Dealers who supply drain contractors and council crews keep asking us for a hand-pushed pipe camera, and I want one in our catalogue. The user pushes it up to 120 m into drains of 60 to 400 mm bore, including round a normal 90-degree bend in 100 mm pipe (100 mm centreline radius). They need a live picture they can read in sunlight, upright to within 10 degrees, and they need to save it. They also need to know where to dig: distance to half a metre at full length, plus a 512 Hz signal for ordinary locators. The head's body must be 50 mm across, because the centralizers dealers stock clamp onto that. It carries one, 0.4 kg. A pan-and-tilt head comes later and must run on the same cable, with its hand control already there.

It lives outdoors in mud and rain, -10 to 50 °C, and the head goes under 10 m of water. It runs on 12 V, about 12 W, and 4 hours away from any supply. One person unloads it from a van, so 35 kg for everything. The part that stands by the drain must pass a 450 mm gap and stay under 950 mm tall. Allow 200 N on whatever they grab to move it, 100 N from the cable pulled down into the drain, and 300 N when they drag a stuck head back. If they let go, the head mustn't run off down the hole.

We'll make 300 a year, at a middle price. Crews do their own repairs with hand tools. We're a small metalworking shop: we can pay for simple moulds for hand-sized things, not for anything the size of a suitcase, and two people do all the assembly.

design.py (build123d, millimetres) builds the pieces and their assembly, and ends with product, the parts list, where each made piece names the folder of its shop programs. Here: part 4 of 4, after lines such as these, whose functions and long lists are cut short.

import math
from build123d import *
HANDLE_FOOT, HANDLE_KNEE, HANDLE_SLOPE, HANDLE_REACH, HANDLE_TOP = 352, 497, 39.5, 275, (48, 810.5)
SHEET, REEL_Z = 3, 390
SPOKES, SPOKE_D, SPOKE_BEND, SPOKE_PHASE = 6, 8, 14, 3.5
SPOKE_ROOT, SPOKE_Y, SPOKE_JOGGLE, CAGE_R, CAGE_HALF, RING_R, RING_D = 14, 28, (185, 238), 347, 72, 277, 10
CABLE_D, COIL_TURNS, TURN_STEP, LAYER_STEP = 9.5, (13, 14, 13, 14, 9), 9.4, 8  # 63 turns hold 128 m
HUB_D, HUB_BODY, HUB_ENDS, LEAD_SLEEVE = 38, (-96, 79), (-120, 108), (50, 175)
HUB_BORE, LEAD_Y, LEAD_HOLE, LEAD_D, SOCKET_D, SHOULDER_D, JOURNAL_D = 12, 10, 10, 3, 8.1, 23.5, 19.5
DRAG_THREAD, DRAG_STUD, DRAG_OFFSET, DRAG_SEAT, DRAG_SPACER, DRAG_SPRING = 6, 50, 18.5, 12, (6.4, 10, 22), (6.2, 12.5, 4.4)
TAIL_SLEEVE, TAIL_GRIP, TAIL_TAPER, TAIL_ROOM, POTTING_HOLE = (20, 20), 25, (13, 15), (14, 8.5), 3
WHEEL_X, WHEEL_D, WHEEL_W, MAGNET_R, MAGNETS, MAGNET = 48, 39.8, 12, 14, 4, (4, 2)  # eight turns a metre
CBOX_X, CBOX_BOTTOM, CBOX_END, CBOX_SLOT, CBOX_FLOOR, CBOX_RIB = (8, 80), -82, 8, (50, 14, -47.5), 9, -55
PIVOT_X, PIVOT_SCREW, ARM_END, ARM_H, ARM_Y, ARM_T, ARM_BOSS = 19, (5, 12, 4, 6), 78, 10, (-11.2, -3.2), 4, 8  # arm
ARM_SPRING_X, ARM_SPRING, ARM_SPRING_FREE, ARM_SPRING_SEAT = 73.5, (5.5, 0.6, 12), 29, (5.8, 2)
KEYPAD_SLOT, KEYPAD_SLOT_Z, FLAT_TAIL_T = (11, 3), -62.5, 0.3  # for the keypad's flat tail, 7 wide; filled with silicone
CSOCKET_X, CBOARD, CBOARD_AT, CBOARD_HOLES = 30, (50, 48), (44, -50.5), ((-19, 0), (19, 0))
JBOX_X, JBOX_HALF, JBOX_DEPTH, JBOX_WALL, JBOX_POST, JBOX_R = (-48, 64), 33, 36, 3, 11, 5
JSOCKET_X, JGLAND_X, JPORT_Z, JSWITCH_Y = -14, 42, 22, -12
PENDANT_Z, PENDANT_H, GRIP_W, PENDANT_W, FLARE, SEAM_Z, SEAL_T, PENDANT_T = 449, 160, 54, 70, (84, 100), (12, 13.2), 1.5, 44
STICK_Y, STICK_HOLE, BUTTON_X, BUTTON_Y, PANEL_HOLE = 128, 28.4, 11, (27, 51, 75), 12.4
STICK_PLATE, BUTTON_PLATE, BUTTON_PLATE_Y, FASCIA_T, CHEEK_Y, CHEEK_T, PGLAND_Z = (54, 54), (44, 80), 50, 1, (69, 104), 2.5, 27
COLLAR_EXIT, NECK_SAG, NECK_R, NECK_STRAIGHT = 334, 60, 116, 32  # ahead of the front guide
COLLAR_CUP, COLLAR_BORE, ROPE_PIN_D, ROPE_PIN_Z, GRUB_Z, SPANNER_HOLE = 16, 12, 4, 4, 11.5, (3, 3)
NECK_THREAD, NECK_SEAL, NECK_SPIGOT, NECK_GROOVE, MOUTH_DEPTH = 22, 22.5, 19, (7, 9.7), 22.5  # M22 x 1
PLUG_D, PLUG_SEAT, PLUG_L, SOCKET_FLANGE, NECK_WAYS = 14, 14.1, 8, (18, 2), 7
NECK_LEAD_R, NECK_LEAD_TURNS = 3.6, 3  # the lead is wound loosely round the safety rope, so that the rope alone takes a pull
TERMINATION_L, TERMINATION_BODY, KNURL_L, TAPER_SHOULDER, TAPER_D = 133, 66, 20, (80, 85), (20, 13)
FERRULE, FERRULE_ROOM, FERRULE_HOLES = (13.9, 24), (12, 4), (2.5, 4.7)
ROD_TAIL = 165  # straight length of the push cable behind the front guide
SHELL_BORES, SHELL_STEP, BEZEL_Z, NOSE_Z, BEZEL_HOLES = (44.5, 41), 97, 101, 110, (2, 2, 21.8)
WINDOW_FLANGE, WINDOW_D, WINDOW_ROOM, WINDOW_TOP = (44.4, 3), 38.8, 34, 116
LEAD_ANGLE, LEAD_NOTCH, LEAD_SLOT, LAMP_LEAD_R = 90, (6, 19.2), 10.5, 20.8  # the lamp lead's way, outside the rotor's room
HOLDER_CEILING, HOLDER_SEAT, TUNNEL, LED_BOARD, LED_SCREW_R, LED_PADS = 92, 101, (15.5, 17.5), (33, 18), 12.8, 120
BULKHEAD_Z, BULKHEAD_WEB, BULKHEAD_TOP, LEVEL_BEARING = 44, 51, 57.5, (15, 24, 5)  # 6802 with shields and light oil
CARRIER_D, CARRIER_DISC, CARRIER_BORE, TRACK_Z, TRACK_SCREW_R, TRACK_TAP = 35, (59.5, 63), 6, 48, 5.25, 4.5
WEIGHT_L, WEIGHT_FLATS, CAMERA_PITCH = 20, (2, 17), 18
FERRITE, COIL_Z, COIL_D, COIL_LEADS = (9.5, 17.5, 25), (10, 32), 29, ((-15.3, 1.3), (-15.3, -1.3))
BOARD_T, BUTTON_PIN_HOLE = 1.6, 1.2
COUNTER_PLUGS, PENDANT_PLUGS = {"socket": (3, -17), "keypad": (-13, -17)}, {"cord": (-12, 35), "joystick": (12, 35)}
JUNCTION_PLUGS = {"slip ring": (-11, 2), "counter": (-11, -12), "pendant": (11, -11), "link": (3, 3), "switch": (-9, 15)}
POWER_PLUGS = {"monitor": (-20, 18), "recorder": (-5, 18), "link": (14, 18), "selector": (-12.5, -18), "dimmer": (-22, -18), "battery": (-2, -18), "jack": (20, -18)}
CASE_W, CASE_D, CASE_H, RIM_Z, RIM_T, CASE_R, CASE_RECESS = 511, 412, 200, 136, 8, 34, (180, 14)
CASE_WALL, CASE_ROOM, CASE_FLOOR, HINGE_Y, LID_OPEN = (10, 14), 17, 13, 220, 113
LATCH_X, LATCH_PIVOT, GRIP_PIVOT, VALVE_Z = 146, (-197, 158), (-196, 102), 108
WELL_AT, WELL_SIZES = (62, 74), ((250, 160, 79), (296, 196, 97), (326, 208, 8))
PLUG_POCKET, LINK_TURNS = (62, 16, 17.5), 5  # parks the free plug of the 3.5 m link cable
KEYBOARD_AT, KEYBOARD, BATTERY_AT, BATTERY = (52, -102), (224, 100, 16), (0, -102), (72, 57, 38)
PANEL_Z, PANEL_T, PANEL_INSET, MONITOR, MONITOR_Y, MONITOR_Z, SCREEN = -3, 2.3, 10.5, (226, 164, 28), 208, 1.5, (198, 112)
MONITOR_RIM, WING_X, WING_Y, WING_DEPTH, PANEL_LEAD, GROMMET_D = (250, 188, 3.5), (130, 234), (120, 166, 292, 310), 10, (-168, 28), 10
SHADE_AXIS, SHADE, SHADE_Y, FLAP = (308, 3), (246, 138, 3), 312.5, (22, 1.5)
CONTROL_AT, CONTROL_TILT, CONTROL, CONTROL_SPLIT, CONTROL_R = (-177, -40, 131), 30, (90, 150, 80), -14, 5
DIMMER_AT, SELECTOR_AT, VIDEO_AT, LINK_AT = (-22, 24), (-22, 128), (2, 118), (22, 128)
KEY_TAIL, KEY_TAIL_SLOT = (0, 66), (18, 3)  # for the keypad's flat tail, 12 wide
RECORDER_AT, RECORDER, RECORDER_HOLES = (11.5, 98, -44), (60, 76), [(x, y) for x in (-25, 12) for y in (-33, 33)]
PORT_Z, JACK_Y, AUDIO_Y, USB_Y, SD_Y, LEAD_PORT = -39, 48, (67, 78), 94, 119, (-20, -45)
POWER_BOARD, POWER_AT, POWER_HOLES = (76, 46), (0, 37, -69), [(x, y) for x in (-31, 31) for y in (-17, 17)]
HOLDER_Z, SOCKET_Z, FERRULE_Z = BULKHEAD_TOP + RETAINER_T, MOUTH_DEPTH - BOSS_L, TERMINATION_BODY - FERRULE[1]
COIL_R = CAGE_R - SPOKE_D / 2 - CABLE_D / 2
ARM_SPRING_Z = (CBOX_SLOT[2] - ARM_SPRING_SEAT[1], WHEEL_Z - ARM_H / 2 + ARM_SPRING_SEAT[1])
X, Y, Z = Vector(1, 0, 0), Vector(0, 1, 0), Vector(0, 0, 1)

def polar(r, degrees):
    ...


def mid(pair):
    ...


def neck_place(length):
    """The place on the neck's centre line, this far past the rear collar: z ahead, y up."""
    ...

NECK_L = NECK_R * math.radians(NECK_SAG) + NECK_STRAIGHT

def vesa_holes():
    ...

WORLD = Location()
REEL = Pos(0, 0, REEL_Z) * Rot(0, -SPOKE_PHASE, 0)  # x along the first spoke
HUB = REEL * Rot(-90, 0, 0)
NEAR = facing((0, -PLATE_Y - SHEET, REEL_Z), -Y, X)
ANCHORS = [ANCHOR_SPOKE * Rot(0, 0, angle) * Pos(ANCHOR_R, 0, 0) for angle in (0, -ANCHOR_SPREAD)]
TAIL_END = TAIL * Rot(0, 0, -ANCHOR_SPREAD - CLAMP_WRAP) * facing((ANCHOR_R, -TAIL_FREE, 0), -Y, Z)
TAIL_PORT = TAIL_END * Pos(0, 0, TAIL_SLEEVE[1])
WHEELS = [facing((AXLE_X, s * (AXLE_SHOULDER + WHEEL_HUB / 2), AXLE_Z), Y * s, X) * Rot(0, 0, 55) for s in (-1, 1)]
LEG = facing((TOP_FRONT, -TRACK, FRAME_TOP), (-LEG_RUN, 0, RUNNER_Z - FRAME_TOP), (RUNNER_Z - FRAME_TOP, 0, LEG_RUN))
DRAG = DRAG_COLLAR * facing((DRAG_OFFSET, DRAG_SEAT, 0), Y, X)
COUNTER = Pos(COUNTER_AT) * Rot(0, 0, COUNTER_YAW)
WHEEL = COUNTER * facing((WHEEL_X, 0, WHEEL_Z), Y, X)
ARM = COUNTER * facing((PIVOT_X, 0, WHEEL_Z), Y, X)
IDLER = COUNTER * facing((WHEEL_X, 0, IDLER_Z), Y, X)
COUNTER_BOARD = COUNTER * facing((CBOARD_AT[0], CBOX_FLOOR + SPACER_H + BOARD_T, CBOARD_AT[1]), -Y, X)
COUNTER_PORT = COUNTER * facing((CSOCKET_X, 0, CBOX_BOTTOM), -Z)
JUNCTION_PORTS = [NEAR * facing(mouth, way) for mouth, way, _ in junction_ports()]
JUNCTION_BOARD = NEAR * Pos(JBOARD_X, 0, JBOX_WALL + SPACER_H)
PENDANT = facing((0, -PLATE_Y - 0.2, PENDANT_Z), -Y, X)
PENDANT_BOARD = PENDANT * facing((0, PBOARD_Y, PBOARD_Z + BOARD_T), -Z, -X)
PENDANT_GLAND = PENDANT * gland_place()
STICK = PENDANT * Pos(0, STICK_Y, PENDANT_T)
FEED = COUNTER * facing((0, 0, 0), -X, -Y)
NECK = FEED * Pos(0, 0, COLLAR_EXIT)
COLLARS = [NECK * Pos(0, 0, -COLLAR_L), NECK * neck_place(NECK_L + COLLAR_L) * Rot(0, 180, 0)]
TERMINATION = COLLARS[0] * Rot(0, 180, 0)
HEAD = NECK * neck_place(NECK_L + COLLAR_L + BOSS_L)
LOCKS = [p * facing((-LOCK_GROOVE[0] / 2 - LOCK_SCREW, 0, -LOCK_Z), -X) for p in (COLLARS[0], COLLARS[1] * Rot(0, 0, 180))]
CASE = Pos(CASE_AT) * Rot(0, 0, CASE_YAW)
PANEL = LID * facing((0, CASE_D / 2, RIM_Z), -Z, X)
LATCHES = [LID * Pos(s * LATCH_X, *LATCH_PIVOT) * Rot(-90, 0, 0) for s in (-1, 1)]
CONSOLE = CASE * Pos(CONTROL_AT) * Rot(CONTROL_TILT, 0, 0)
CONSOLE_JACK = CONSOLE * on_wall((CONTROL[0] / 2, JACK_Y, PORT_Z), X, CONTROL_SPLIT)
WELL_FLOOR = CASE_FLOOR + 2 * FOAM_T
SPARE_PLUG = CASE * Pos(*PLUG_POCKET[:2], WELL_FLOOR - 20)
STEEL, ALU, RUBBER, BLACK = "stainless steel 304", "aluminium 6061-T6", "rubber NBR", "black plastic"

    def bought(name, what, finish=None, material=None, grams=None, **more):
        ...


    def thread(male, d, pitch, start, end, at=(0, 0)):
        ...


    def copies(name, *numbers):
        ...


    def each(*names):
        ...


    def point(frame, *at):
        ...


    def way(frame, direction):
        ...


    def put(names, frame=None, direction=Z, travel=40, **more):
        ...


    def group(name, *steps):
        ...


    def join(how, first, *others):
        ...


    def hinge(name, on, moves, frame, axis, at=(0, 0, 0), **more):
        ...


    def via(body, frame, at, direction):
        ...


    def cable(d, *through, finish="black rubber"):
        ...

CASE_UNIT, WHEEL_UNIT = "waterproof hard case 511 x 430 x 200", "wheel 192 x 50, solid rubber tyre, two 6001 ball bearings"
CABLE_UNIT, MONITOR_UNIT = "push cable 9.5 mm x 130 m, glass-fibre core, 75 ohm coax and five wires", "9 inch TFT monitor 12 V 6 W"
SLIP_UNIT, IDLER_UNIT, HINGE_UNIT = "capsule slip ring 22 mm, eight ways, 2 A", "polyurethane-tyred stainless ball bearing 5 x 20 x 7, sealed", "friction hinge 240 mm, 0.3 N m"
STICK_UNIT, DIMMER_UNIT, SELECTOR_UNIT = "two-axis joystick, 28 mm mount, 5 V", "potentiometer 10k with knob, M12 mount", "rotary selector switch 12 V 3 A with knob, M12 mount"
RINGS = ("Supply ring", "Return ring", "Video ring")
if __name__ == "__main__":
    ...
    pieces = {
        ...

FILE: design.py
        **bought("Sonde switch", "sealed toggle switch 12 V 3 A, M12 mount", "black rubber", "brass C360", 14, threads=[thread(True, 12, 1, 0, -8)]),
        **bought("Counter keypad", "membrane keypad, eight keys, flat tail of six tracks at 1 mm", BLACK, "PC", 2), **bought("Control keypad", "membrane keypad, ten keys, three indicators, flat tail of eleven tracks at 1 mm", "#34343c plastic", "PC", 12),
        **bought("Joystick", STICK_UNIT, BLACK, "PA6", 35, threads=[thread(True, 28, 1, 0, -12)]), **bought("Joystick lever", STICK_UNIT, BLACK, "PA6", 10),
        **bought("Black button", "sealed push button, black, 24 V 0.5 A, M12 mount", BLACK, "PA6", 5, threads=[thread(True, 12, 1, 0, -12)]),
        **bought("Red button", "sealed push button, red, 24 V 0.5 A, M12 mount", "#a8323c plastic", "PA6", 5, threads=[thread(True, 12, 1, 0, -12)]),
        **{k: v for name, d, high in (("Panel nut", 12, 2.5), ("Joystick nut", 28, 4), ("Socket nut", 16, 3), ("Jack nut", 8, 2))
           for k, v in bought(name, f"panel nut M{d} x 1", "nickel", "brass C360", threads=[thread(False, d, 1, 0, high)]).items()},
        **bought("Neck spring", "close-wound spring 25 x 3.5, 47 coils, 10 N initial tension", "stainless steel", "stainless spring steel 301", flexible=True),
        **bought("Neck plug", "potted ring contact plug 14 mm, seven ways, 1 A", "gold", "PBT-GF30", 3), **bought("Neck socket", "potted spring pin socket 14 mm, seven ways, 1 A", BLACK, "PBT-GF30", 4),
        **bought("Collar O-ring", "ORING 19x2"), **bought("Cap O-ring", "ORING 43x2"), **bought("Window O-ring", "ORING 37.5x2"), **bought("Cushion O-ring", "ORING 18x3"),
        **bought("Floor O-ring", "ORING 49x2"), **bought("Screw O-ring", "ORING 4x1.5"), **bought("Jacket O-ring", "ORING 9x3"), **bought("Socket O-ring", "ORING 14x2.5"),
        **bought("Lens O-ring", "ORING 17.5x1.5"), **bought("Ferrite", "ferrite sleeve core 17.5 x 9.5 x 25", "dark grey", "ferrite", 21),
        **bought("Sonde coil", "enamelled copper wire 0.3 mm, 700 turns, 13 ohm", "copper", "copper", 35), **bought("Lens window", "sapphire window 18 x 3", "clear", "glass", 3),
        **bought("Camera", "1/3 inch colour board camera 12 V 1.2 W (works from 5 to 15 V), M12 lens, 100 degrees", BLACK, "FR4", 14),
        **bought("Camera spacer", "brass spacer 2.7 x 4.5 x 20", "brass", "brass C360"), **bought("Spacer", "nylon spacer 3.2 x 6 x 3", "white plastic", "PA6"),
        **bought("Case base", CASE_UNIT, "#2c2c2e plastic", "ABS", 1850), **bought("Case lid", CASE_UNIT, "#2c2c2e plastic", "ABS", 1150), **bought("Lid seal", CASE_UNIT, "black rubber", "rubber EPDM", 25),
        **bought("Latch", CASE_UNIT, BLACK, "PA6", 16), **bought("Case handle", CASE_UNIT, BLACK, "PA6", 85),
        **{k: v for name in ("Hinge pin", "Latch pin", "Case handle pin") for k, v in bought(name, CASE_UNIT, "stainless steel", STEEL).items()},
        **bought("Monitor", MONITOR_UNIT, BLACK, "ABS", 420, threads=[thread(False, 4, 0.7, -MONITOR[2], 8 - MONITOR[2], p) for p in vesa_holes()]),
        **bought("Screen", MONITOR_UNIT, "#8c8c8e plastic", "PC", 130), **bought("Monitor key", MONITOR_UNIT, "#a0a0a4 plastic", "ABS", 1),
        **bought("Fixed leaf", HINGE_UNIT, "#46464c paint", ALU, 22), **bought("Moving leaf", HINGE_UNIT, "#46464c paint", ALU, 24),
        **bought("Keyboard", "wireless mini keyboard with its cells", BLACK, "ABS", 170), **bought("Keys", "wireless mini keyboard with its cells", "#5c5a64 plastic", "ABS", 45),
        **bought("Battery", "lithium-ion battery pack 11.1 V 6.8 Ah, 3S2P 18650, with protection board and thermistor", "blue plastic", "PVC", 315),
        **bought("Recorder", "video recorder and text overlay module 12 V 2.4 W, with SD, USB and audio sockets", "green plastic", "FR4", 40),
        **bought("Dimmer", DIMMER_UNIT, "nickel", "brass C360", 10, threads=[thread(True, 12, 1, 0, -9)]), **bought("Dimmer knob", DIMMER_UNIT, "aluminium", ALU, 8),
        **bought("Power selector", SELECTOR_UNIT, "nickel", "brass C360", 14, threads=[thread(True, 12, 1, 0, -9)]), **bought("Selector knob", SELECTOR_UNIT, BLACK, "ABS", 4),
        **bought("Video socket", "RCA panel socket, M12 mount", "gold", "brass C360", 6, threads=[thread(True, 12, 1, 0, -9)]), **bought("Charge jack", "JACK 5.5x2.1"),
        **{k: v for name, what in (
            ("Handle bolt", "ISO4017 M6x30"), ("Bracket bolt", "ISO4017 M6x35"), ("Handle nut", "ISO7040 M6"), ("Foot screw", "ISO7045 M5x35"), ("Foot nut", "ISO7040 M5"), ("Rim bolt", "ISO4017 M6x10"),
            ("Drag pin", "ISO2338 5x24"), ("Axle nut", "ISO7040 M10"), ("Near housing screw", "ISO10642 M4x10"), ("Far housing screw", "ISO4762 M4x10"), ("Slip ring screw", "ISO4762 M4x12"),
            ("Anchor screw", "ISO4762 M4x25"), ("Anchor nut", "ISO10511 M4"), ("Bed screw", "ISO4762 M4x10"), ("Counter pin", "ISO2338 5x24"), ("Counter box screw", "ISO4762 M4x12"),
            ("Board screw", "ISO7045 M3x10"), ("Lid screw", "ISO4762 M3x8"), ("Side cover screw", "ISO7045 M3x6"), ("Junction box screw", "ISO7045 M3x6"), ("Holster bolt", "ISO4017 M5x12"), ("Holster nut", "ISO7040 M5"),
            ("Shell screw", "TAPPING 2.9x9.5"), ("Board tapping screw", "TAPPING 2.9x9.5"), ("Rope pin", "ISO2338 4x30"), ("Set screw", "ISO4026 M3x3"), ("Head screw", "ISO7045 M2x5"),
            ("Wheel screw", "ISO7380 M5x12"), ("Lock screw", "ISO4026 M3x5"), ("Stack screw", "ISO4762 M2x30"),
            ("Camera screw", "ISO4762 M2.5x25"), ("Monitor screw", "ISO4762 M4x8"), ("Mount screw", "TAPPING 3.5x13")) for k, v in bought(name, what, "stainless steel", STEEL).items()},
    }

    bodies = {
        "frame": each("Side frame"),
        "reel": each("Hub", "Cage ring", "Slip ring rotor", "Drive bush", "Grommet", "Lead sleeve", "Cable coil", "Cable tail", "Tail sleeve", "Tail socket", "Tail plug", "Tail bar")
        + copies("Spoke", *range(1, 7)) + copies("Reel bearing inner", 1, 2) + copies("Anchor tab", 1, 2) + copies("Anchor clamp", 1, 2) + copies("Anchor screw", 1, 2, 3, 4) + copies("Anchor nut", 1, 2, 3, 4),
        "near wheel": each("Tyre", "Rim") + copies("Rim bolt", 1, 2, 3, 4),
        "far wheel": each("Tyre-2", "Rim-2") + copies("Rim bolt", 5, 6, 7, 8),
        "drag": each("Drag lever"),
        "wheel arm": each("Wheel arm", "Pivot bush", "Counter bearing inner", "Wheel screw"),
        "measuring wheel": each("Measuring wheel", "Wheel band", "Counter bearing outer") + copies("Magnet", 1, 2, 3, 4),
        "idler": each("Idler tyre"),
        "joystick": each("Joystick lever"),
        "cable end": each("Push cable", "Termination", "Cable taper", "Jacket O-ring", "Ferrule", "Lock screw", "Spring collar", "Collar O-ring", "Neck plug", "Neck socket", "Rope pin", "Neck spring") + copies("Set screw", 1, 2, 3),
        "head": each("Head shell", "Spring collar-2", "Collar O-ring-2", "Neck plug-2", "Neck socket-2", "Rope pin-2", "Rear cap", "Cap O-ring", "Cushion O-ring", "Sonde former", "Sonde coil", "Sonde board",
                     "Bulkhead", "Level bearing outer", "Bearing retainer", "LED holder", "LED board", "Light window", "Window O-ring", "Lens window", "Lens O-ring", "Bezel", "Socket O-ring", "Ferrite", "Lock screw-2")
        + copies("Set screw", 4, 5, 6) + copies("Brush", *range(1, 7)) + copies("Head screw", 3, 4) + copies("Stack screw", 1, 2, 3),
        "camera": each("Camera carrier", "Level bearing inner", "Bearing spacer", "Track board", *RINGS, "Weight", "Camera") + copies("Head screw", 1, 2) + copies("Camera spacer", 1, 2) + copies("Camera screw", 1, 2, 3, 4),
        "lid": each("Case lid", "Lid seal", "Lid panel", "Cord grommet", "Monitor", "Screen", "Monitor mount", "Fixed leaf") + copies("Latch pin", 1, 2) + copies("Monitor key", 1, 2, 3, 4, 5)
        + copies("Monitor screw", 1, 2, 3, 4) + copies("Mount post", 1, 2, 3, 4) + copies("Mount screw", 1, 2, 3, 4),
        "shade": each("Sunshade", "Moving leaf") + copies("Shade flap", 1, 2),
        "left latch": each("Latch"), "right latch": each("Latch-2"), "case handle": each("Case handle"),
        "control box": each("Control box", "Control cover", "Control keypad", "Dimmer", "Power selector", "Video socket", "Socket-4", "Socket nut", "Angled plug", "Charge jack", "Jack nut", "Recorder", "Power board")
        + copies("Shell screw", 9, 10, 11, 12) + copies("Panel nut", 8, 9, 10) + copies("Cord grommet", 2, 3) + copies("Board tapping screw", *range(3, 11)),
        "dimmer knob": each("Dimmer knob"), "selector knob": each("Selector knob"),
    }

    # Screws in tapped metal take medium thread lock, and those through the junction box's floor and walls thread sealant; so does the near housing's face.
    # The cable's taper, the rear cap and the bezel take a locking thread sealant that is safe on plastics. The neck's two couplings are greased, and locked by their set screws.
    # The lock screws, and the brass guides and socket of the counter, go in with PTFE barrier paste, which keeps water from the threads; the pendant's screws have sealant under their heads.
    joins = [
        *join("weld", "Side frame-1", "Cross tube-1", "Cross tube-2", "Near plate", "Axle lug-1"),  # all welds are TIG fillets
        *join("weld", "Side frame-2", "Cross tube-1", "Cross tube-2", "Far plate", "Axle lug-2"),
        *join("weld", "Axle", "Axle lug-1", "Axle lug-2"), *join("weld", "Hub", *copies("Spoke", *range(1, 7))),
        *join("weld", "Cage ring", *copies("Spoke", *range(1, 7))), *join("weld", "Handle loop", *copies("Crush sleeve", *range(1, 7))),
        *join("weld", "Spoke-5", "Anchor tab-1"), *join("weld", "Tail bar", "Spoke-4", "Spoke-5", "Anchor tab-2"),
        *join("press", "Hub", "Reel bearing inner-1", "Reel bearing inner-2", "Drive bush", "Grommet-1"), *join("press", "Drive bush", "Slip ring rotor"),
        *join("glue", "Bearing housing-1", "Reel bearing outer-1"),  # retaining compound
        *join("press", "Bearing housing-2", "Drag pin"), *join("glue", "Lead sleeve", "Spoke-4"),
        *join("linked", "Cable coil", "Spoke-1"), *join("glue", "Cable tail", "Tail sleeve"), *join("tie", "Cable tie-1", "Side frame-1"), *join("tie", "Cable tie-2", "Side frame-1"),
        *join("press", "Counter pin", "Counter cover", "Idler core"), *join("press", "Wheel arm", "Pivot bush"),
        *join("press", "Measuring wheel", "Counter bearing outer", "Wheel band"), *join("glue", "Measuring wheel", *copies("Magnet", 1, 2, 3, 4)), *join("glue", "Counter box", "Counter keypad"),
        *join("rests", "Pendant front", "Holster"), *join("solder", "Pendant board", *copies("Black button", 1, 2), *copies("Red button", 1, 2, 3, 4)),
        *join("crimp", "Coiled cord", "Gland-1", "Gland-2"),  # each gland's cap nut squeezes a rubber insert onto the cord
        *join("glue", "Ferrule", "Push cable", "Termination"), *join("glue", "Termination", "Neck socket-1"), *join("glue", "Sonde former", "Neck socket-2", "Ferrite"),  # epoxy
        *join("glue", "Spring collar-1", "Neck plug-1", "Neck spring"), *join("glue", "Spring collar-2", "Neck plug-2", "Neck spring"),
        *join("press", "Spring collar-1", "Rope pin-1"), *join("press", "Spring collar-2", "Rope pin-2"),
        *join("linked", "Sonde coil", "Sonde former"), *join("solder", "Sonde board", *copies("Brush", *range(1, 7))), *join("solder", "Track board", *RINGS),
        *join("glue", "Bulkhead", "Level bearing outer"), *join("glue", "Camera carrier", "Level bearing inner"),  # slip fits and retaining compound, so that the bearing keeps its play
        *join("press", "Case base", "Floor foam"), *join("glue", "Lower foam", "Floor foam", "Middle foam"), *join("glue", "Upper foam", "Middle foam", "Top foam"),
        *join("rests", "Battery", "Lower foam"), *join("rests", "Keyboard", "Upper foam"), *join("press", "Lower foam", "Plug-3"),
        *join("glue", "Foam wedge-2", "Foam wedge-1", "Foam wedge-3"), *join("rests", "Foam wedge-2", "Floor foam"),
        *join("glue", "Case lid", *copies("Mount post", 1, 2, 3, 4)),  # methacrylate adhesive; the monitor's mount places them while it sets
        *join("glue", "Lid panel", "Case lid"),  # stretch-release tape, so that the panel comes off to reach the monitor
        *join("glue", "Lid panel", "Fixed leaf"), *join("glue", "Sunshade", "Moving leaf", "Shade flap-1", "Shade flap-2"),
        *join("press", "Lid panel", "Cord grommet-1"), *join("press", "Control box", "Cord grommet-2", "Cord grommet-3"), *join("glue", "Control cover", "Control keypad"),
    ]

    SHUT = {"control box": 550, "shade": 180}
    joints = [
        hinge("reel", "frame", "reel", REEL, -Y, holds_by=each("Drag collar", "Hub")),
        # The cable never comes out: its leading length leaves the guides, the rest follows, and the anchored tail ends the travel
        {"name": "feed", "type": "slide", "on": "frame", "moves": "cable end", "at": point(COUNTER, WHEEL_X, 0, 0), "axis": way(FEED, Z), "range": [0, 128000], "comes_out": True},
        hinge("neck", "cable end", "head", NECK * neck_place(NECK_L / 2), X, range=[-NECK_SAG - 90, 90 - NECK_SAG], flexes="Neck spring-1"),  # it bends 90 degrees any way, all along the spring
        hinge("level", "head", "camera", HEAD, Z, (0, 0, BULKHEAD_TOP), holds_by="load"),  # its weight swings it upright
        hinge("wheel arm", "frame", "wheel arm", ARM, -Z, range=[-3, 3]), hinge("measuring wheel", "wheel arm", "measuring wheel", WHEEL, Z), hinge("idler", "frame", "idler", IDLER, Z),
        hinge("near wheel", "frame", "near wheel", WHEELS[0], Z), hinge("far wheel", "frame", "far wheel", WHEELS[1], -Z),  # they meet the floor when the cart is tipped back 19 degrees
        {**hinge("drag", "frame", "drag", DRAG, Z, (0, 0, -DRAG_SEAT - 6), range=[0, 12 * 360]), "type": "screw", "pitch": 1, "comes_out": True},  # drawn locked; it drags over the first turn
        {**hinge("joystick", "frame", "joystick", STICK, Z, (0, 0, 4), holds_by=each("Joystick", "Joystick lever")), "type": "ball", "range": [-12, 12]},
        hinge("lid", "frame", "lid", CASE, X, (0, HINGE_Y, RIM_Z), range=[0, LID_OPEN], after=SHUT, holds_by="hand"),
        hinge("shade", "lid", "shade", PANEL, X, (0, *SHADE_AXIS), range=[0, 180], holds_by=each("Fixed leaf", "Moving leaf")),
        *[hinge(name, "lid", name, p, X, range=[0, 90], after={**SHUT, "lid": LID_OPEN}, holds_by="hand") for name, p in zip(("left latch", "right latch"), LATCHES)],
        hinge("case handle", "frame", "case handle", CASE, -X, (0, *GRIP_PIVOT), range=[0, 90], holds_by="hand"),
        # To shut the lid, the link is unplugged, the wedge is taken out, and the box is laid flat in its pocket
        {"name": "control box", "type": "slide", "on": "frame", "moves": "control box", "at": point(CONSOLE, 0, 40, -40), "axis": way(CASE, Z), "range": [0, SHUT["control box"]], "loose": True},
        hinge("dimmer", "control box", "dimmer knob", CONSOLE, Z, (*DIMMER_AT, 0), range=[-135, 135], holds_by=each("Dimmer", "Dimmer knob")),
        hinge("selector", "control box", "selector knob", CONSOLE, Z, (*SELECTOR_AT, 0), range=[-45, 45], holds_by=each("Power selector", "Selector knob")),
    ]

    couples = [
        # The hand moves the cable, and the cable turns the cage; the ratio is that of the middle layer
        {"follows": "feed", "drive": "reel", "ratio": round(math.radians(COIL_R - 2 * LAYER_STEP), 2), "cable": True},
        {"follows": "measuring wheel", "drive": "feed", "between": each("Wheel band", "Push cable"), "friction": True},
        {"follows": "idler", "drive": "feed", "between": each("Idler tyre", "Push cable"), "friction": True},
    ]

    stops = [{"joint": joint, "at": at, "between": each(*pair)} for joint, at, pair in (
        ("lid", 0, ("Case lid", "Case base")), ("lid", LID_OPEN, ("Case lid", "Case base")), ("shade", 0, ("Sunshade", "Case lid")), ("shade", 180, ("Shade flap", "Monitor")),
        ("left latch", 0, ("Latch", "Case lid")), ("left latch", 90, ("Latch", "Case base")), ("right latch", 0, ("Latch-2", "Case lid")), ("right latch", 90, ("Latch-2", "Case base")),
        ("case handle", 0, ("Case handle", "Case base")), ("case handle", 90, ("Case handle", "Case base")), ("drag", 0, ("Drag lever", "Drag spring")),
        ("control box", 0, ("Control box", "Foam wedge-2")))]

    def on_coil(body, r, degrees, y):
        return via(body, Pos(0, 0, REEL_Z) * Rot(0, -degrees, 0), (r, y, 0), Z)

    def run(body, frame, *points):
        """Points of a lead in one frame, each (x, y, z, heading)."""
        return [via(body, frame, p[:3], p[3]) for p in points]

    def link_coil():
        """The link cable's turns against the wall of the well, from the top one down."""
        (x, y), (length, width, _) = WELL_AT, WELL_SIZES[0]
        a, b = length / 2 - 6, width / 2 - 5
        turn = [(b - a, b, X), (a - b, b, X), (a, 0, -Y), (a - b, -b, -X), (b - a, -b, -X), (-a, 0, Y)]
        points = (turn * (LINK_TURNS + 1))[:len(turn) * LINK_TURNS + 3]
        return [(x + u, y + v, WELL_FLOOR + 3 + 5.4 * (len(points) - 1 - k) / len(turn), heading) for k, (u, v, heading) in enumerate(points)]

    def neck_coil():
        """The neck lead's turns inside the spring, by quarters, from the rear collar to the front one."""
        quarters, lean = 4 * NECK_LEAD_TURNS, 2 * math.pi * NECK_LEAD_R * NECK_LEAD_TURNS / NECK_L
        return [via("cable end" if k <= quarters / 2 else "head", NECK * neck_place(NECK_L * k / quarters), (*polar(NECK_LEAD_R, 90 * k), 0), (*polar(lean, 90 * k + 90), 1)) for k in range(quarters + 1)]

    def on_board(body, frame, x, y, heading=Z):
        return via(body, frame, (x, y, BOARD_T), heading)

    # Supply: 12 V, 1.05 A in all, from the battery (11.1 V, 6.8 Ah) or the charge jack, through fuse and selector on the power board.
    # The jack takes 10 to 15 V at 2 A. The board's charger gives the battery 0.67 A up to 12.4 V, only while the pack's thermistor reads 0 to 45 C, and stops after 13 h.
    # The supply feeds the monitor (0.45 A), the recorder (0.2 A), the lamp's 24 V step-up (0.15 A) and, by the link cable, the junction board (0.25 A).
    # The junction board feeds counter and pendant (each makes its own 5 V) and, by slip ring and push cable, the head:
    # camera (0.1 A, over the brushes), sonde (0.1 A, by the sonde switch) and lamp (up to 24 V, steady, from the dimmer; the LED board holds it to 55 mA, 1 W).
    # Counter and pendant send on the data line, which runs to the recorder and to the neck's seventh contact. With this fixed head the pendant works
    # the recorder's digital zoom; the maker's pan-and-tilt head takes its commands from that contact.
    # No two plugs of one board are alike: the battery's is a JST XH, the dimmer's a ZH, the joystick's a GH, and the PH plugs differ in their pin count.
    cables = [
        cable(CABLE_D, on_coil("reel", 296, -105, 0), on_coil("frame", 295, -8, 0), on_coil("frame", 280, 30, 2), via("frame", COUNTER, (ROD_TAIL + 8, 0, 0), -X), via("cable end", COUNTER, (ROD_TAIL, 0, 0), -X), finish="#3d41a0 plastic"),
        cable(LEAD_D, *run("reel", HUB, (0, 0, HUB_ENDS[0] + 7.5, Z), (0.5, 0, LEAD_Y - 10, Z), (-10, 0, LEAD_Y, -X), (-22, 0, LEAD_Y, -X),
                           *[(-r, 0, SPOKE_Y - (SPOKE_D + LEAD_D) / 2, -X) for r in LEAD_SLEEVE], (-222, -2, 45, (-1, -0.1, 0.6)), (-266, -3, 59, -X)),
              via("reel", TAIL_PORT, (0, 0, 46), -Z)),  # slip ring rotor to the cable's tail
        cable(2, *run("reel", TAIL_END, (0, 0, 0, Z), (0, 0, TAIL_SLEEVE[1] - 11, Z))),  # the tail's wires, potted in their sleeve
        cable(4, via("frame", COUNTER_PORT, (0, 0, 46), Z), *run("frame", WORLD, (-22, -56, 440, (-0.7, -0.4, -1)), (-84, -88, 380, (-0.4, -0.3, -1))),
              *run("frame", LEG, (12.3, 0, 28, Z), (12.3, 0, 60, Z), (12.3, 0, 82, Z)), *run("frame", WORLD, (-130, -128, 252, -Y), (-112, -143, 262, (1, 0, 0.6)), (-42, -146, 282, X)),
              via("frame", JUNCTION_PORTS[0], (0, 0, 46), -Z)),  # counter to junction box
        cable(5, via("control box", CONSOLE, (LINK_AT[0] + 34, LINK_AT[1], 22), X), *run("frame", CASE, (-45, 50, 190, (1, -0.25, -0.7)), (-5, 36, 125, (0.25, -0.1, -1)), *link_coil(),
              (100, 50, 70, (-1, 0, 0.6)), (72, 28, 112, (-1, -1.2, 0))), via("frame", SPARE_PLUG, (0, 0, 46), -Z), finish="dark grey rubber"),  # link cable
        cable(4, on_board("control box", CONSOLE * Pos(POWER_AT), *POWER_PLUGS["monitor"]), *run("control box", CONSOLE, (-21, 75, -54, Y), (LEAD_PORT[0], 140, LEAD_PORT[1], Y), (LEAD_PORT[0], 156, LEAD_PORT[1], Y)),
              *run("frame", CASE * Pos(CONTROL_AT[0] + LEAD_PORT[0], 0, 0), (0, 140, 150, -Z), (0, 140, 100, -Z), (0, 156, 84, Y), (0, 172, 100, Z), (0, 174, 130, Z)),
              *run("lid", PANEL, (*PANEL_LEAD, 8, -Z), (*PANEL_LEAD, -10, -Z), (-130, 70, -34, (1, 1, 0)), (-60, 104, -14, Y), (-60, MONITOR_Y - MONITOR[1] / 2, -14, Y))),  # monitor: supply and video
        cable(4, *run("frame", CASE, (BATTERY_AT[0] - BATTERY[0] / 2, BATTERY_AT[1], 70, -X)),
              *run("frame", CASE * Pos(CONTROL_AT[0], BATTERY_AT[1], 0), (30, 0, 64, -X), (0, 22, 64, -X), (-22, 0, 64, -Y), (0, -22, 66, X), (20, -2, 72, Y), (0, 36, 76, Y)),
              *run("control box", CONSOLE, (0, -6, LEAD_PORT[1], Y), (0, 4, LEAD_PORT[1], Y)), on_board("control box", CONSOLE * Pos(POWER_AT), *POWER_PLUGS["battery"], -Z)),  # battery and its thermistor
        *[cable(1.6, via("control box", CONSOLE, start, heading), *run("control box", CONSOLE, *between), on_board("control box", CONSOLE * Pos(POWER_AT), *POWER_PLUGS[plug], -Z)) for start, heading, between, plug in (
            ((CONTROL[0] / 2 - 13, JACK_Y, PORT_Z), -X, [(22, 32, -50, (0, -1, -1))], "jack"),
            ((*DIMMER_AT, -22), -Z, [], "dimmer"),
            ((*SELECTOR_AT, -22), -Z, [(-28, 100, -34, -Y), (-28, 60, -36, -Y), (-15, 30, -44, (0.5, -1, -0.5))], "selector"),
            ((*LINK_AT, -11), -Z, [(22, 105, -26, -Y), (14, 62, -26, -Y)], "link"),
            ((RECORDER_AT[0] - 12, RECORDER_AT[1] - 33, RECORDER_AT[2] + BOARD_T), Z, [(0, 57.5, -34, -Y)], "recorder"))],
        *[cable(d, *run("control box", CONSOLE, *points), on_board("control box", CONSOLE * Pos(RECORDER_AT), *pad, -Z)) for d, points, pad in (
            (1.6, [(*VIDEO_AT, -15, -Z)], (-10, 24)), (FLAT_TAIL_T, [(*KEY_TAIL, -FASCIA_T, -Z), (*KEY_TAIL, -8, -Z)], (-12, -26)))],
        *[cable(1.6, *run("frame", NEAR, *points), on_board("frame", JUNCTION_BOARD, *JUNCTION_PLUGS[plug], -Z)) for points, plug in (
            ([(0, 0, 22, Z), (10, 4, 30, X)], "slip ring"),
            ([(JSOCKET_X, 11 - JBOX_HALF, JPORT_Z, Y), (0, -15.5, 25, X)], "counter"),
            ([(JGLAND_X, 8 - JBOX_HALF, JPORT_Z, Y)], "pendant"),
            ([(JBOX_X[1] - 11, 0, JPORT_Z + 2, -X)], "link"))],
        *[cable(1, *run("frame", NEAR, (JBOX_X[0] + 16, JSWITCH_Y, JPORT_Z + 2 * k, X), (-20, 8, 22 + 2 * k, Y), (0, 20, 22 + 2 * k, X)),
                on_board("frame", JUNCTION_BOARD * Pos(k, 0, 0), *JUNCTION_PLUGS["switch"], -Z)) for k in (-1, 1)],  # sonde switch
        *[cable(d, *run("frame", COUNTER, *points), on_board("frame", COUNTER_BOARD, *COUNTER_PLUGS[plug], -Z)) for d, points, plug in (
            (1.6, [(CSOCKET_X, 0, CBOX_BOTTOM + 11, Z), (38, 0, -62, X)], "socket"), (FLAT_TAIL_T, [(x, 0, KEYPAD_SLOT_Z, X) for x in (CBOX_X[0], 18)], "keypad"))],

        cable(1.6, *run("frame", PENDANT, (0, PENDANT_H - 8, PGLAND_Z, -Y), (12, 146, 16, (1, -0.5, -1)), (17, 125, 13, -Y), (14, 103, 13, -Y)), on_board("frame", PENDANT_BOARD, *PENDANT_PLUGS["cord"], -Z)),  # pendant cord
        cable(1.6, *run("frame", PENDANT, (0, STICK_Y, PENDANT_T - 27, -Z), (-6, 117, 11, (-0.5, -1, 0)), (-11, 103, 13, -Y)), on_board("frame", PENDANT_BOARD, *PENDANT_PLUGS["joystick"], -Z)),  # joystick
        cable(2, *run("cable end", TERMINATION, (FERRULE_HOLES[1], 0, TERMINATION_BODY, -Z), (FERRULE_HOLES[1], 0, FERRULE_Z, -Z), (2, 0, MOUTH_DEPTH + PLUG_L, -Z))),  # wires of the push cable
        cable(2.5, via("cable end", COLLARS[0], (NECK_LEAD_R, 0, PLUG_L - NECK_SPIGOT), Z), *neck_coil(), via("head", COLLARS[1], (-NECK_LEAD_R, 0, PLUG_L - NECK_SPIGOT), -Z)),  # neck lead
        cable(1.5, via("cable end", COLLARS[0], (0, 0, ROPE_PIN_Z + ROPE_PIN_D / 2), Z), *[via("cable end", NECK * neck_place(NECK_L * k / 4), (-1, 0, 0), Z) for k in range(4)],
              via("head", COLLARS[1], (0, 0, ROPE_PIN_Z + ROPE_PIN_D / 2), -Z), finish="stainless steel"),  # safety rope
        cable(2.5, *run("head", HEAD, (0, 0, SOCKET_Z + PLUG_L, Z), (0, 0, BULKHEAD_Z - BOARD_T, Z))),  # head socket to sonde board
        *[cable(0.6, *run("head", HEAD, (*polar(COIL_D / 2, 180 - 5 * y), COIL_Z[1] - 4, Z), (x, y, COIL_Z[1], Z), (x, y, BULKHEAD_Z - BOARD_T, Z))) for x, y in COIL_LEADS],  # sonde coil
        cable(1, *run("head", HEAD, (0, LAMP_LEAD_R, BULKHEAD_Z, Z), (0, LAMP_LEAD_R, HOLDER_CEILING, Z), (0, 17, SHELL_STEP - 1.3, -Y), (0, sum(LED_BOARD) / 4, HOLDER_SEAT, Z))),  # lamp
        cable(2, *run("camera", HEAD, (0, 0, TRACK_Z + BOARD_T, Z), (0, 0, CARRIER_DISC[1] + WEIGHT_L, Z))),  # camera
    ]

    order = [
        put("Side frame-1"), put(copies("Cross tube", 1, 2), WORLD, Y, 30), put("Side frame-2", WORLD, Y, 30), put("Near plate", WORLD, -Y), put("Far plate", WORLD, Y),
        put(copies("Axle lug", 1, 2), WORLD, X), put("Axle", WORLD, -Y, 400),
        group("cage", put("Hub"), *[put(f"Spoke-{k + 1}", REEL * Rot(0, -360 / SPOKES * k, 0), X, 20) for k in range(SPOKES)], put("Cage ring", WORLD, -Y, 60),
              put("Tail bar", WORLD, Y, 20), put(copies("Anchor tab", 1, 2), WORLD, -Y, 20),
              put("Grommet-1", REEL, -X, 10), put("Drive bush", WORLD, -Y, 20),
              put("Drag collar", WORLD, Y), put(("Reel bearing inner-1", "Reel bearing outer-1"), WORLD, -Y, 25), put(("Reel bearing inner-2", "Reel bearing outer-2"), WORLD, Y, 15),
              put("Bearing housing-1", WORLD, -Y, 30), group("far housing", put("Bearing housing-2"), put("Drag pin", WORLD, -Y, 15)), put("@far housing", WORLD, Y, 30)),
        put("@cage", WORLD, Z, 700), put(copies("Far housing screw", 1, 2, 3), WORLD, Y), put(copies("Near housing screw", 1, 2, 3), WORLD, -Y),
        put(("Slip ring stator", "Slip ring rotor"), WORLD, -Y), put(copies("Slip ring screw", 1, 2, 3), WORLD, -Y), put("Drag spacer", WORLD, Z), put("Drag spring", WORLD, Z), put("Drag lever", WORLD, Z, 60),
        put(copies("Foot", 1, 2, 3, 4), WORLD, -Z), put(copies("Foot screw", 1, 2, 3, 4), WORLD, -Z, 50), put(copies("Foot nut", 1, 2, 3, 4), WORLD, Z, 20),
        *[step for k, p in enumerate(WHEELS) for step in (
            put([f"{name}-{k + 1}" for name in ("Tyre", "Rim", "Wheel bearings")], p, Z, 70), put(copies("Rim bolt", *range(4 * k + 1, 4 * k + 5)), p), put(f"Axle washer-{k + 1}", p), put(f"Axle nut-{k + 1}", p))],
        put("Holster", path=[[0, 0, 35], [0, -80, 0]]), put(copies("Holster bolt", 1, 2), WORLD, -Y), put(copies("Holster nut", 1, 2), WORLD, Y, 12),
        group("handle", put("Handle loop"), put(copies("Crush sleeve", *range(1, 7)), WORLD, -Y, 25)),
        put("@handle", WORLD, Z, 500), put(copies("Handle bolt", 1, 2), WORLD, -Y), put(copies("Handle bolt", 3, 4), WORLD, Y), put(copies("Handle nut", 1, 2), WORLD, Y, 12), put(copies("Handle nut", 3, 4), WORLD, -Y, 12),
        put(("Cable coil", "Cable tail"), in_place="wound"), put("Tail sleeve", TAIL_END, Z, 28), put("Tail socket", TAIL_END, Z, 15), put("Tail plug", TAIL_END, Z, 12), put("Lead sleeve", in_place="wound"),
        *[put(names, path=[way(p, v) for v in (Z * 55, -X * 80, Z * 200)]) for k, p in enumerate(ANCHORS, 1) for names in (f"Anchor clamp-{k}", copies("Anchor screw", 2 * k - 1, 2 * k))],
        put(copies("Anchor nut", 1, 2, 3, 4), WORLD, Y, 12),
        group("counter", put("Counter box"), put("Arm spring", COUNTER),
              group("wheel arm", put("Measuring wheel"), put(("Counter bearing inner", "Counter bearing outer"), WHEEL, -Z, 15), put(copies("Magnet", 1, 2, 3, 4), WHEEL, Z, 10),
                    put("Wheel band", WHEEL, Z, 15), put("Wheel arm", WHEEL, -Z, 15), put("Pivot bush", WHEEL, -Z, 15), put("Wheel screw", WHEEL, Z, 20)),
              put("@wheel arm", COUNTER), put("Pivot screw", ARM, -Z), put("Side cover", COUNTER, -Y), put(copies("Side cover screw", 1, 2, 3, 4), COUNTER, -Y),
              put("Socket-1", COUNTER_PORT), put("Counter keypad", COUNTER, -X, 10),
              put(copies("Spacer", 1, 2), COUNTER, Y), put("Counter board", COUNTER, Y), put(copies("Board screw", 1, 2), COUNTER, Y), put("Counter gasket", COUNTER, Y), put("Counter lid", COUNTER, Y), put(copies("Lid screw", 1, 2, 3, 4), COUNTER, Y),
              put("Counter bed", COUNTER), put(copies("Counter box screw", 1, 2), COUNTER), put("Cable guide-1", COUNTER, -X), put("Cable guide-2", COUNTER, X),
              put("Counter bracket", COUNTER, -Z), put(copies("Bed screw", 1, 2), COUNTER, -Z)),
        put("@counter", path=[[0, 6, 0], [-106, 0, 0], [0, -200, 0]]), put(copies("Bracket bolt", 1, 2), WORLD, -Y), put(copies("Handle nut", 5, 6), path=[[0, 12.5, 0], [0, 0, 60]]), put("Plug-1", COUNTER_PORT, Z, 12),
        group("junction box", put("Junction box"), put(["Floor O-ring", *copies("Screw O-ring", 1, 2, 3, 4)], WORLD, Y, 10)), put("@junction box", WORLD, -Y),
        put(copies("Junction box screw", 1, 2), WORLD, -Y), put(copies("Spacer", 3, 4), WORLD, -Y), put("Junction board", WORLD, -Y), put(copies("Board screw", 3, 4), WORLD, -Y),
        *[put(name, p, Z, 25) for name, p in zip(("Socket-2", "Gland-1", "Socket-3", "Sonde switch"), JUNCTION_PORTS)], put("Plug-2", JUNCTION_PORTS[0], Z, 12), put("Dust cap", JUNCTION_PORTS[2], Z, 12),
        group("pendant", put("Pendant front"), put(("Joystick plate", "Button plate"), PENDANT, Z, 10), put("Gland-2", PENDANT_GLAND), put("Panel nut-7", path=[[0, 0, -6], [0, 40, 0]]),
              put(("Joystick", "Joystick lever"), PENDANT), put("Joystick nut", PENDANT, -Z), put(copies("Black button", 1, 2) + copies("Red button", 1, 2, 3, 4), PENDANT), put(copies("Panel nut", *range(1, 7)), PENDANT, -Z),
              put("Pendant board", PENDANT, -Z), put(copies("Board tapping screw", 1, 2), PENDANT, -Z), put("Coiled cord", in_place="threaded"),
              put("Pendant seal", PENDANT, -Z), put("Pendant back", PENDANT, -Z, 50), put(copies("Shell screw", *range(1, 9)), PENDANT, -Z)),
        put("@pendant", path=[[0, 0, 75], [0, -100, 0]]), put(copies("Cable tie", 1, 2), in_place="tied"),
        put("Junction gasket", WORLD, -Y), put("Junction lid", WORLD, -Y), put(copies("Lid screw", 5, 6, 7, 8), WORLD, -Y),  # once the cord is plugged in
        put("Push cable", FEED, Z, 450),  # it is the coil's free end, fed forward through the guides
        group("cover", put("Counter cover"), put(("Idler tyre", "Idler core"), COUNTER), put("Counter pin", IDLER, -Z)), put("@cover", path=[[0, 0, 14], [-60, -60, 0]]), put(copies("Thumb screw", 1, 2), COUNTER, Z, 20),
        # The termination slides back along the cable while the ferrule is bonded and the socket is wired; then it is drawn forward over them, and potted.
        put("Cable taper", FEED, Z, 100), put("Jacket O-ring", FEED), put("Termination", FEED, Z, 45), put("Ferrule", FEED, Z, 70), put("Neck socket-1", FEED),
        group("neck", put("Neck spring"), *[step for k, p in enumerate(COLLARS) for step in (
            put(f"Spring collar-{k + 1}", p, -Z, 15), put(f"Rope pin-{k + 1}", p, Y), put(f"Neck plug-{k + 1}", p, -Z, 15), put(f"Collar O-ring-{k + 1}", p, -Z, 20),
            *[put(f"Set screw-{3 * k + n + 1}", p * Rot(0, 0, 120 * n), X, 10) for n in range(3)])]),
        put("@neck", FEED, Z, 25), put("Lock screw-1", LOCKS[0], Z, 10),
        group("head", put("Head shell"),
              group("window", put("Light window"), put("Lens O-ring", HEAD, -Z, 15), put("Lens window", HEAD, -Z), put("Window O-ring", HEAD, -Z, 15)), put("@window", HEAD), put("Bezel", HEAD),
              group("cartridge", put("LED holder"), put("LED board", HEAD), put(copies("Head screw", 3, 4), HEAD),
                    group("levelling unit", put("Bulkhead"), put(("Level bearing inner", "Level bearing outer"), HEAD, Z, 10), put("Bearing retainer", HEAD),
                          put("Camera carrier", HEAD), put("Bearing spacer", HEAD, -Z),
                          group("track board", put("Track board"), put(RINGS, HEAD, -Z, 10)), put("@track board", HEAD, -Z), put(copies("Head screw", 1, 2), HEAD, -Z),
                          put(["Weight", *copies("Camera spacer", 1, 2)], HEAD), put("Camera", HEAD), put(copies("Camera screw", 1, 2, 3, 4), HEAD)),
                    put("@levelling unit", HEAD, -Z, 60),
                    group("sonde board", put("Sonde board"), put(copies("Brush", *range(1, 7)), HEAD, Z, 10)), put("@sonde board", HEAD, -Z, 20),
                    group("sonde", put("Sonde former"), put("Ferrite", HEAD), put("Sonde coil", in_place="wound"), put("Cushion O-ring", HEAD, -Z), put("Socket O-ring", HEAD, -Z), put("Neck socket-2", HEAD, -Z)),
                    put("@sonde", HEAD, -Z, 20), put(copies("Stack screw", 1, 2, 3), HEAD, -Z, 65)),
              put("@cartridge", HEAD, -Z, 115),
              group("rear cap", put("Rear cap"), put("Cap O-ring", HEAD, Z, 20)), put("@rear cap", HEAD, -Z)),
        put("@head", HEAD, Z, 25), put("Lock screw-2", LOCKS[1], Z, 10),
        group("case", put(["Case base", "Case lid", "Lid seal", "Case handle", *[f"{name}-{n}" for name in ("Hinge pin", "Latch", "Latch pin", "Case handle pin") for n in (1, 2)]]),
              group("foam", put("Floor foam"), *[put(name + " foam", CASE) for name in ("Lower", "Middle", "Upper", "Top")]), put("@foam", CASE, Z, 130), put("Battery", CASE, Z, 80), put(("Keyboard", "Keys"), CASE), put("Plug-3", CASE, Z, 80),
              group("wedge", put("Foam wedge-1"), put("Foam wedge-2", CASE, X), put("Foam wedge-3", CASE, X)), put("@wedge", CASE, Z, 110),
              group("monitor", put(["Monitor", "Screen", *copies("Monitor key", 1, 2, 3, 4, 5)]), put("Monitor mount", PANEL, -Z), put(copies("Monitor screw", 1, 2, 3, 4), PANEL, -Z),
                    put(copies("Mount post", 1, 2, 3, 4), PANEL, -Z), put(copies("Mount screw", 1, 2, 3, 4), PANEL)),
              put("@monitor", PANEL, Z, 65), put("Lid panel", PANEL, Z, 25), put("Cord grommet-1", PANEL, Z, 10),
              put(("Fixed leaf", "Moving leaf"), PANEL), put("Sunshade", PANEL), put(copies("Shade flap", 1, 2), PANEL),
              group("control box", put("Control box"), put("Power board", CONSOLE, Z, 70), put(copies("Board tapping screw", 7, 8, 9, 10), CONSOLE, Z, 70), put("Recorder", path=[way(CONSOLE, -X * 12), way(CONSOLE, Z * 50)]),
                    put(copies("Board tapping screw", 3, 4, 5, 6), CONSOLE), put("Charge jack", CONSOLE_JACK), put("Jack nut", path=[way(CONSOLE, -X * 14), way(CONSOLE, Z * 40)]), put("Cord grommet-2", CONSOLE, Y, 10), put("Cord grommet-3", CONSOLE, -Y, 10),
                    group("control cover", put("Control cover"), put("Control keypad", CONSOLE), put(("Dimmer", "Dimmer knob"), CONSOLE), put(("Power selector", "Selector knob"), CONSOLE), put(("Video socket", "Socket-4"), CONSOLE),
                          put([*copies("Panel nut", 8, 9, 10), "Socket nut"], CONSOLE, -Z)),
                    put("@control cover", CONSOLE), put(copies("Shell screw", 9, 10, 11, 12), CONSOLE, -Z, 80), put("Angled plug", CONSOLE)),
              put("@control box", CASE, Z, 90)),
        put("@case", WORLD, -X, 300),
    ]

    product = {
        "name": "Push-rod pipe inspection camera", "yearly": 300, "pieces": pieces, "bodies": bodies, "joins": joins, "joints": joints, "couples": couples, "stops": stops,
        "followers": [{"joint": "wheel arm", "between": each("Wheel band", "Push cable"), "toward": 1}],
        "springs": [{"copy": "Arm spring-1", **{end: [body, point(COUNTER, ARM_SPRING_X, mid(ARM_Y), z)] for end, body, z in zip(("from", "to"), ("frame", "wheel arm"), ARM_SPRING_Z)}}],
        "cables": cables, "order": order,
        "beside": each("Case base"),
        "drives": [],  # no axis has a motor: the cable is pushed by hand, and its weight levels the camera
        "show": [{"move": {"near wheel": 200, "far wheel": 200, "shade": 95, "selector": 45}, "seconds": 0.8}, {"light": True, "seconds": 0.3},
                 {"move": {"reel": 50, "neck": -NECK_SAG, "dimmer": 90}, "seconds": 1.3}, {"move": {"reel": 90, "neck": -NECK_SAG - 40, "level": 40}, "seconds": 1.2},
                 {"move": {"neck": -NECK_SAG, "level": -20}, "seconds": 0.7}, {"move": {"reel": 0, "neck": 0, "level": 0}, "seconds": 1.7}],
        "tools": [{"on": "Lens window-1", "at": point(HEAD, 0, 0, WINDOW_TOP), "payload_kg": 0.4}],
        "spec": {"grams": 31000, "volts": 12, "watts": 12, "run_hours": 4, "use": "outdoor", "celsius": [-10, 50],
                 "loads": [{"on": "Handle loop-1", "newtons": 200, "way": [1, 0, 0], "at": [HANDLE_TOP[0], 0, HANDLE_TOP[1]]},  # tipping the cart onto its wheels
                           {"on": "Cable guide-1", "newtons": 100, "way": [0, 0, -1], "at": point(COUNTER, 0, 0, 0)}]},  # the cable, pulled down into a drain
    }
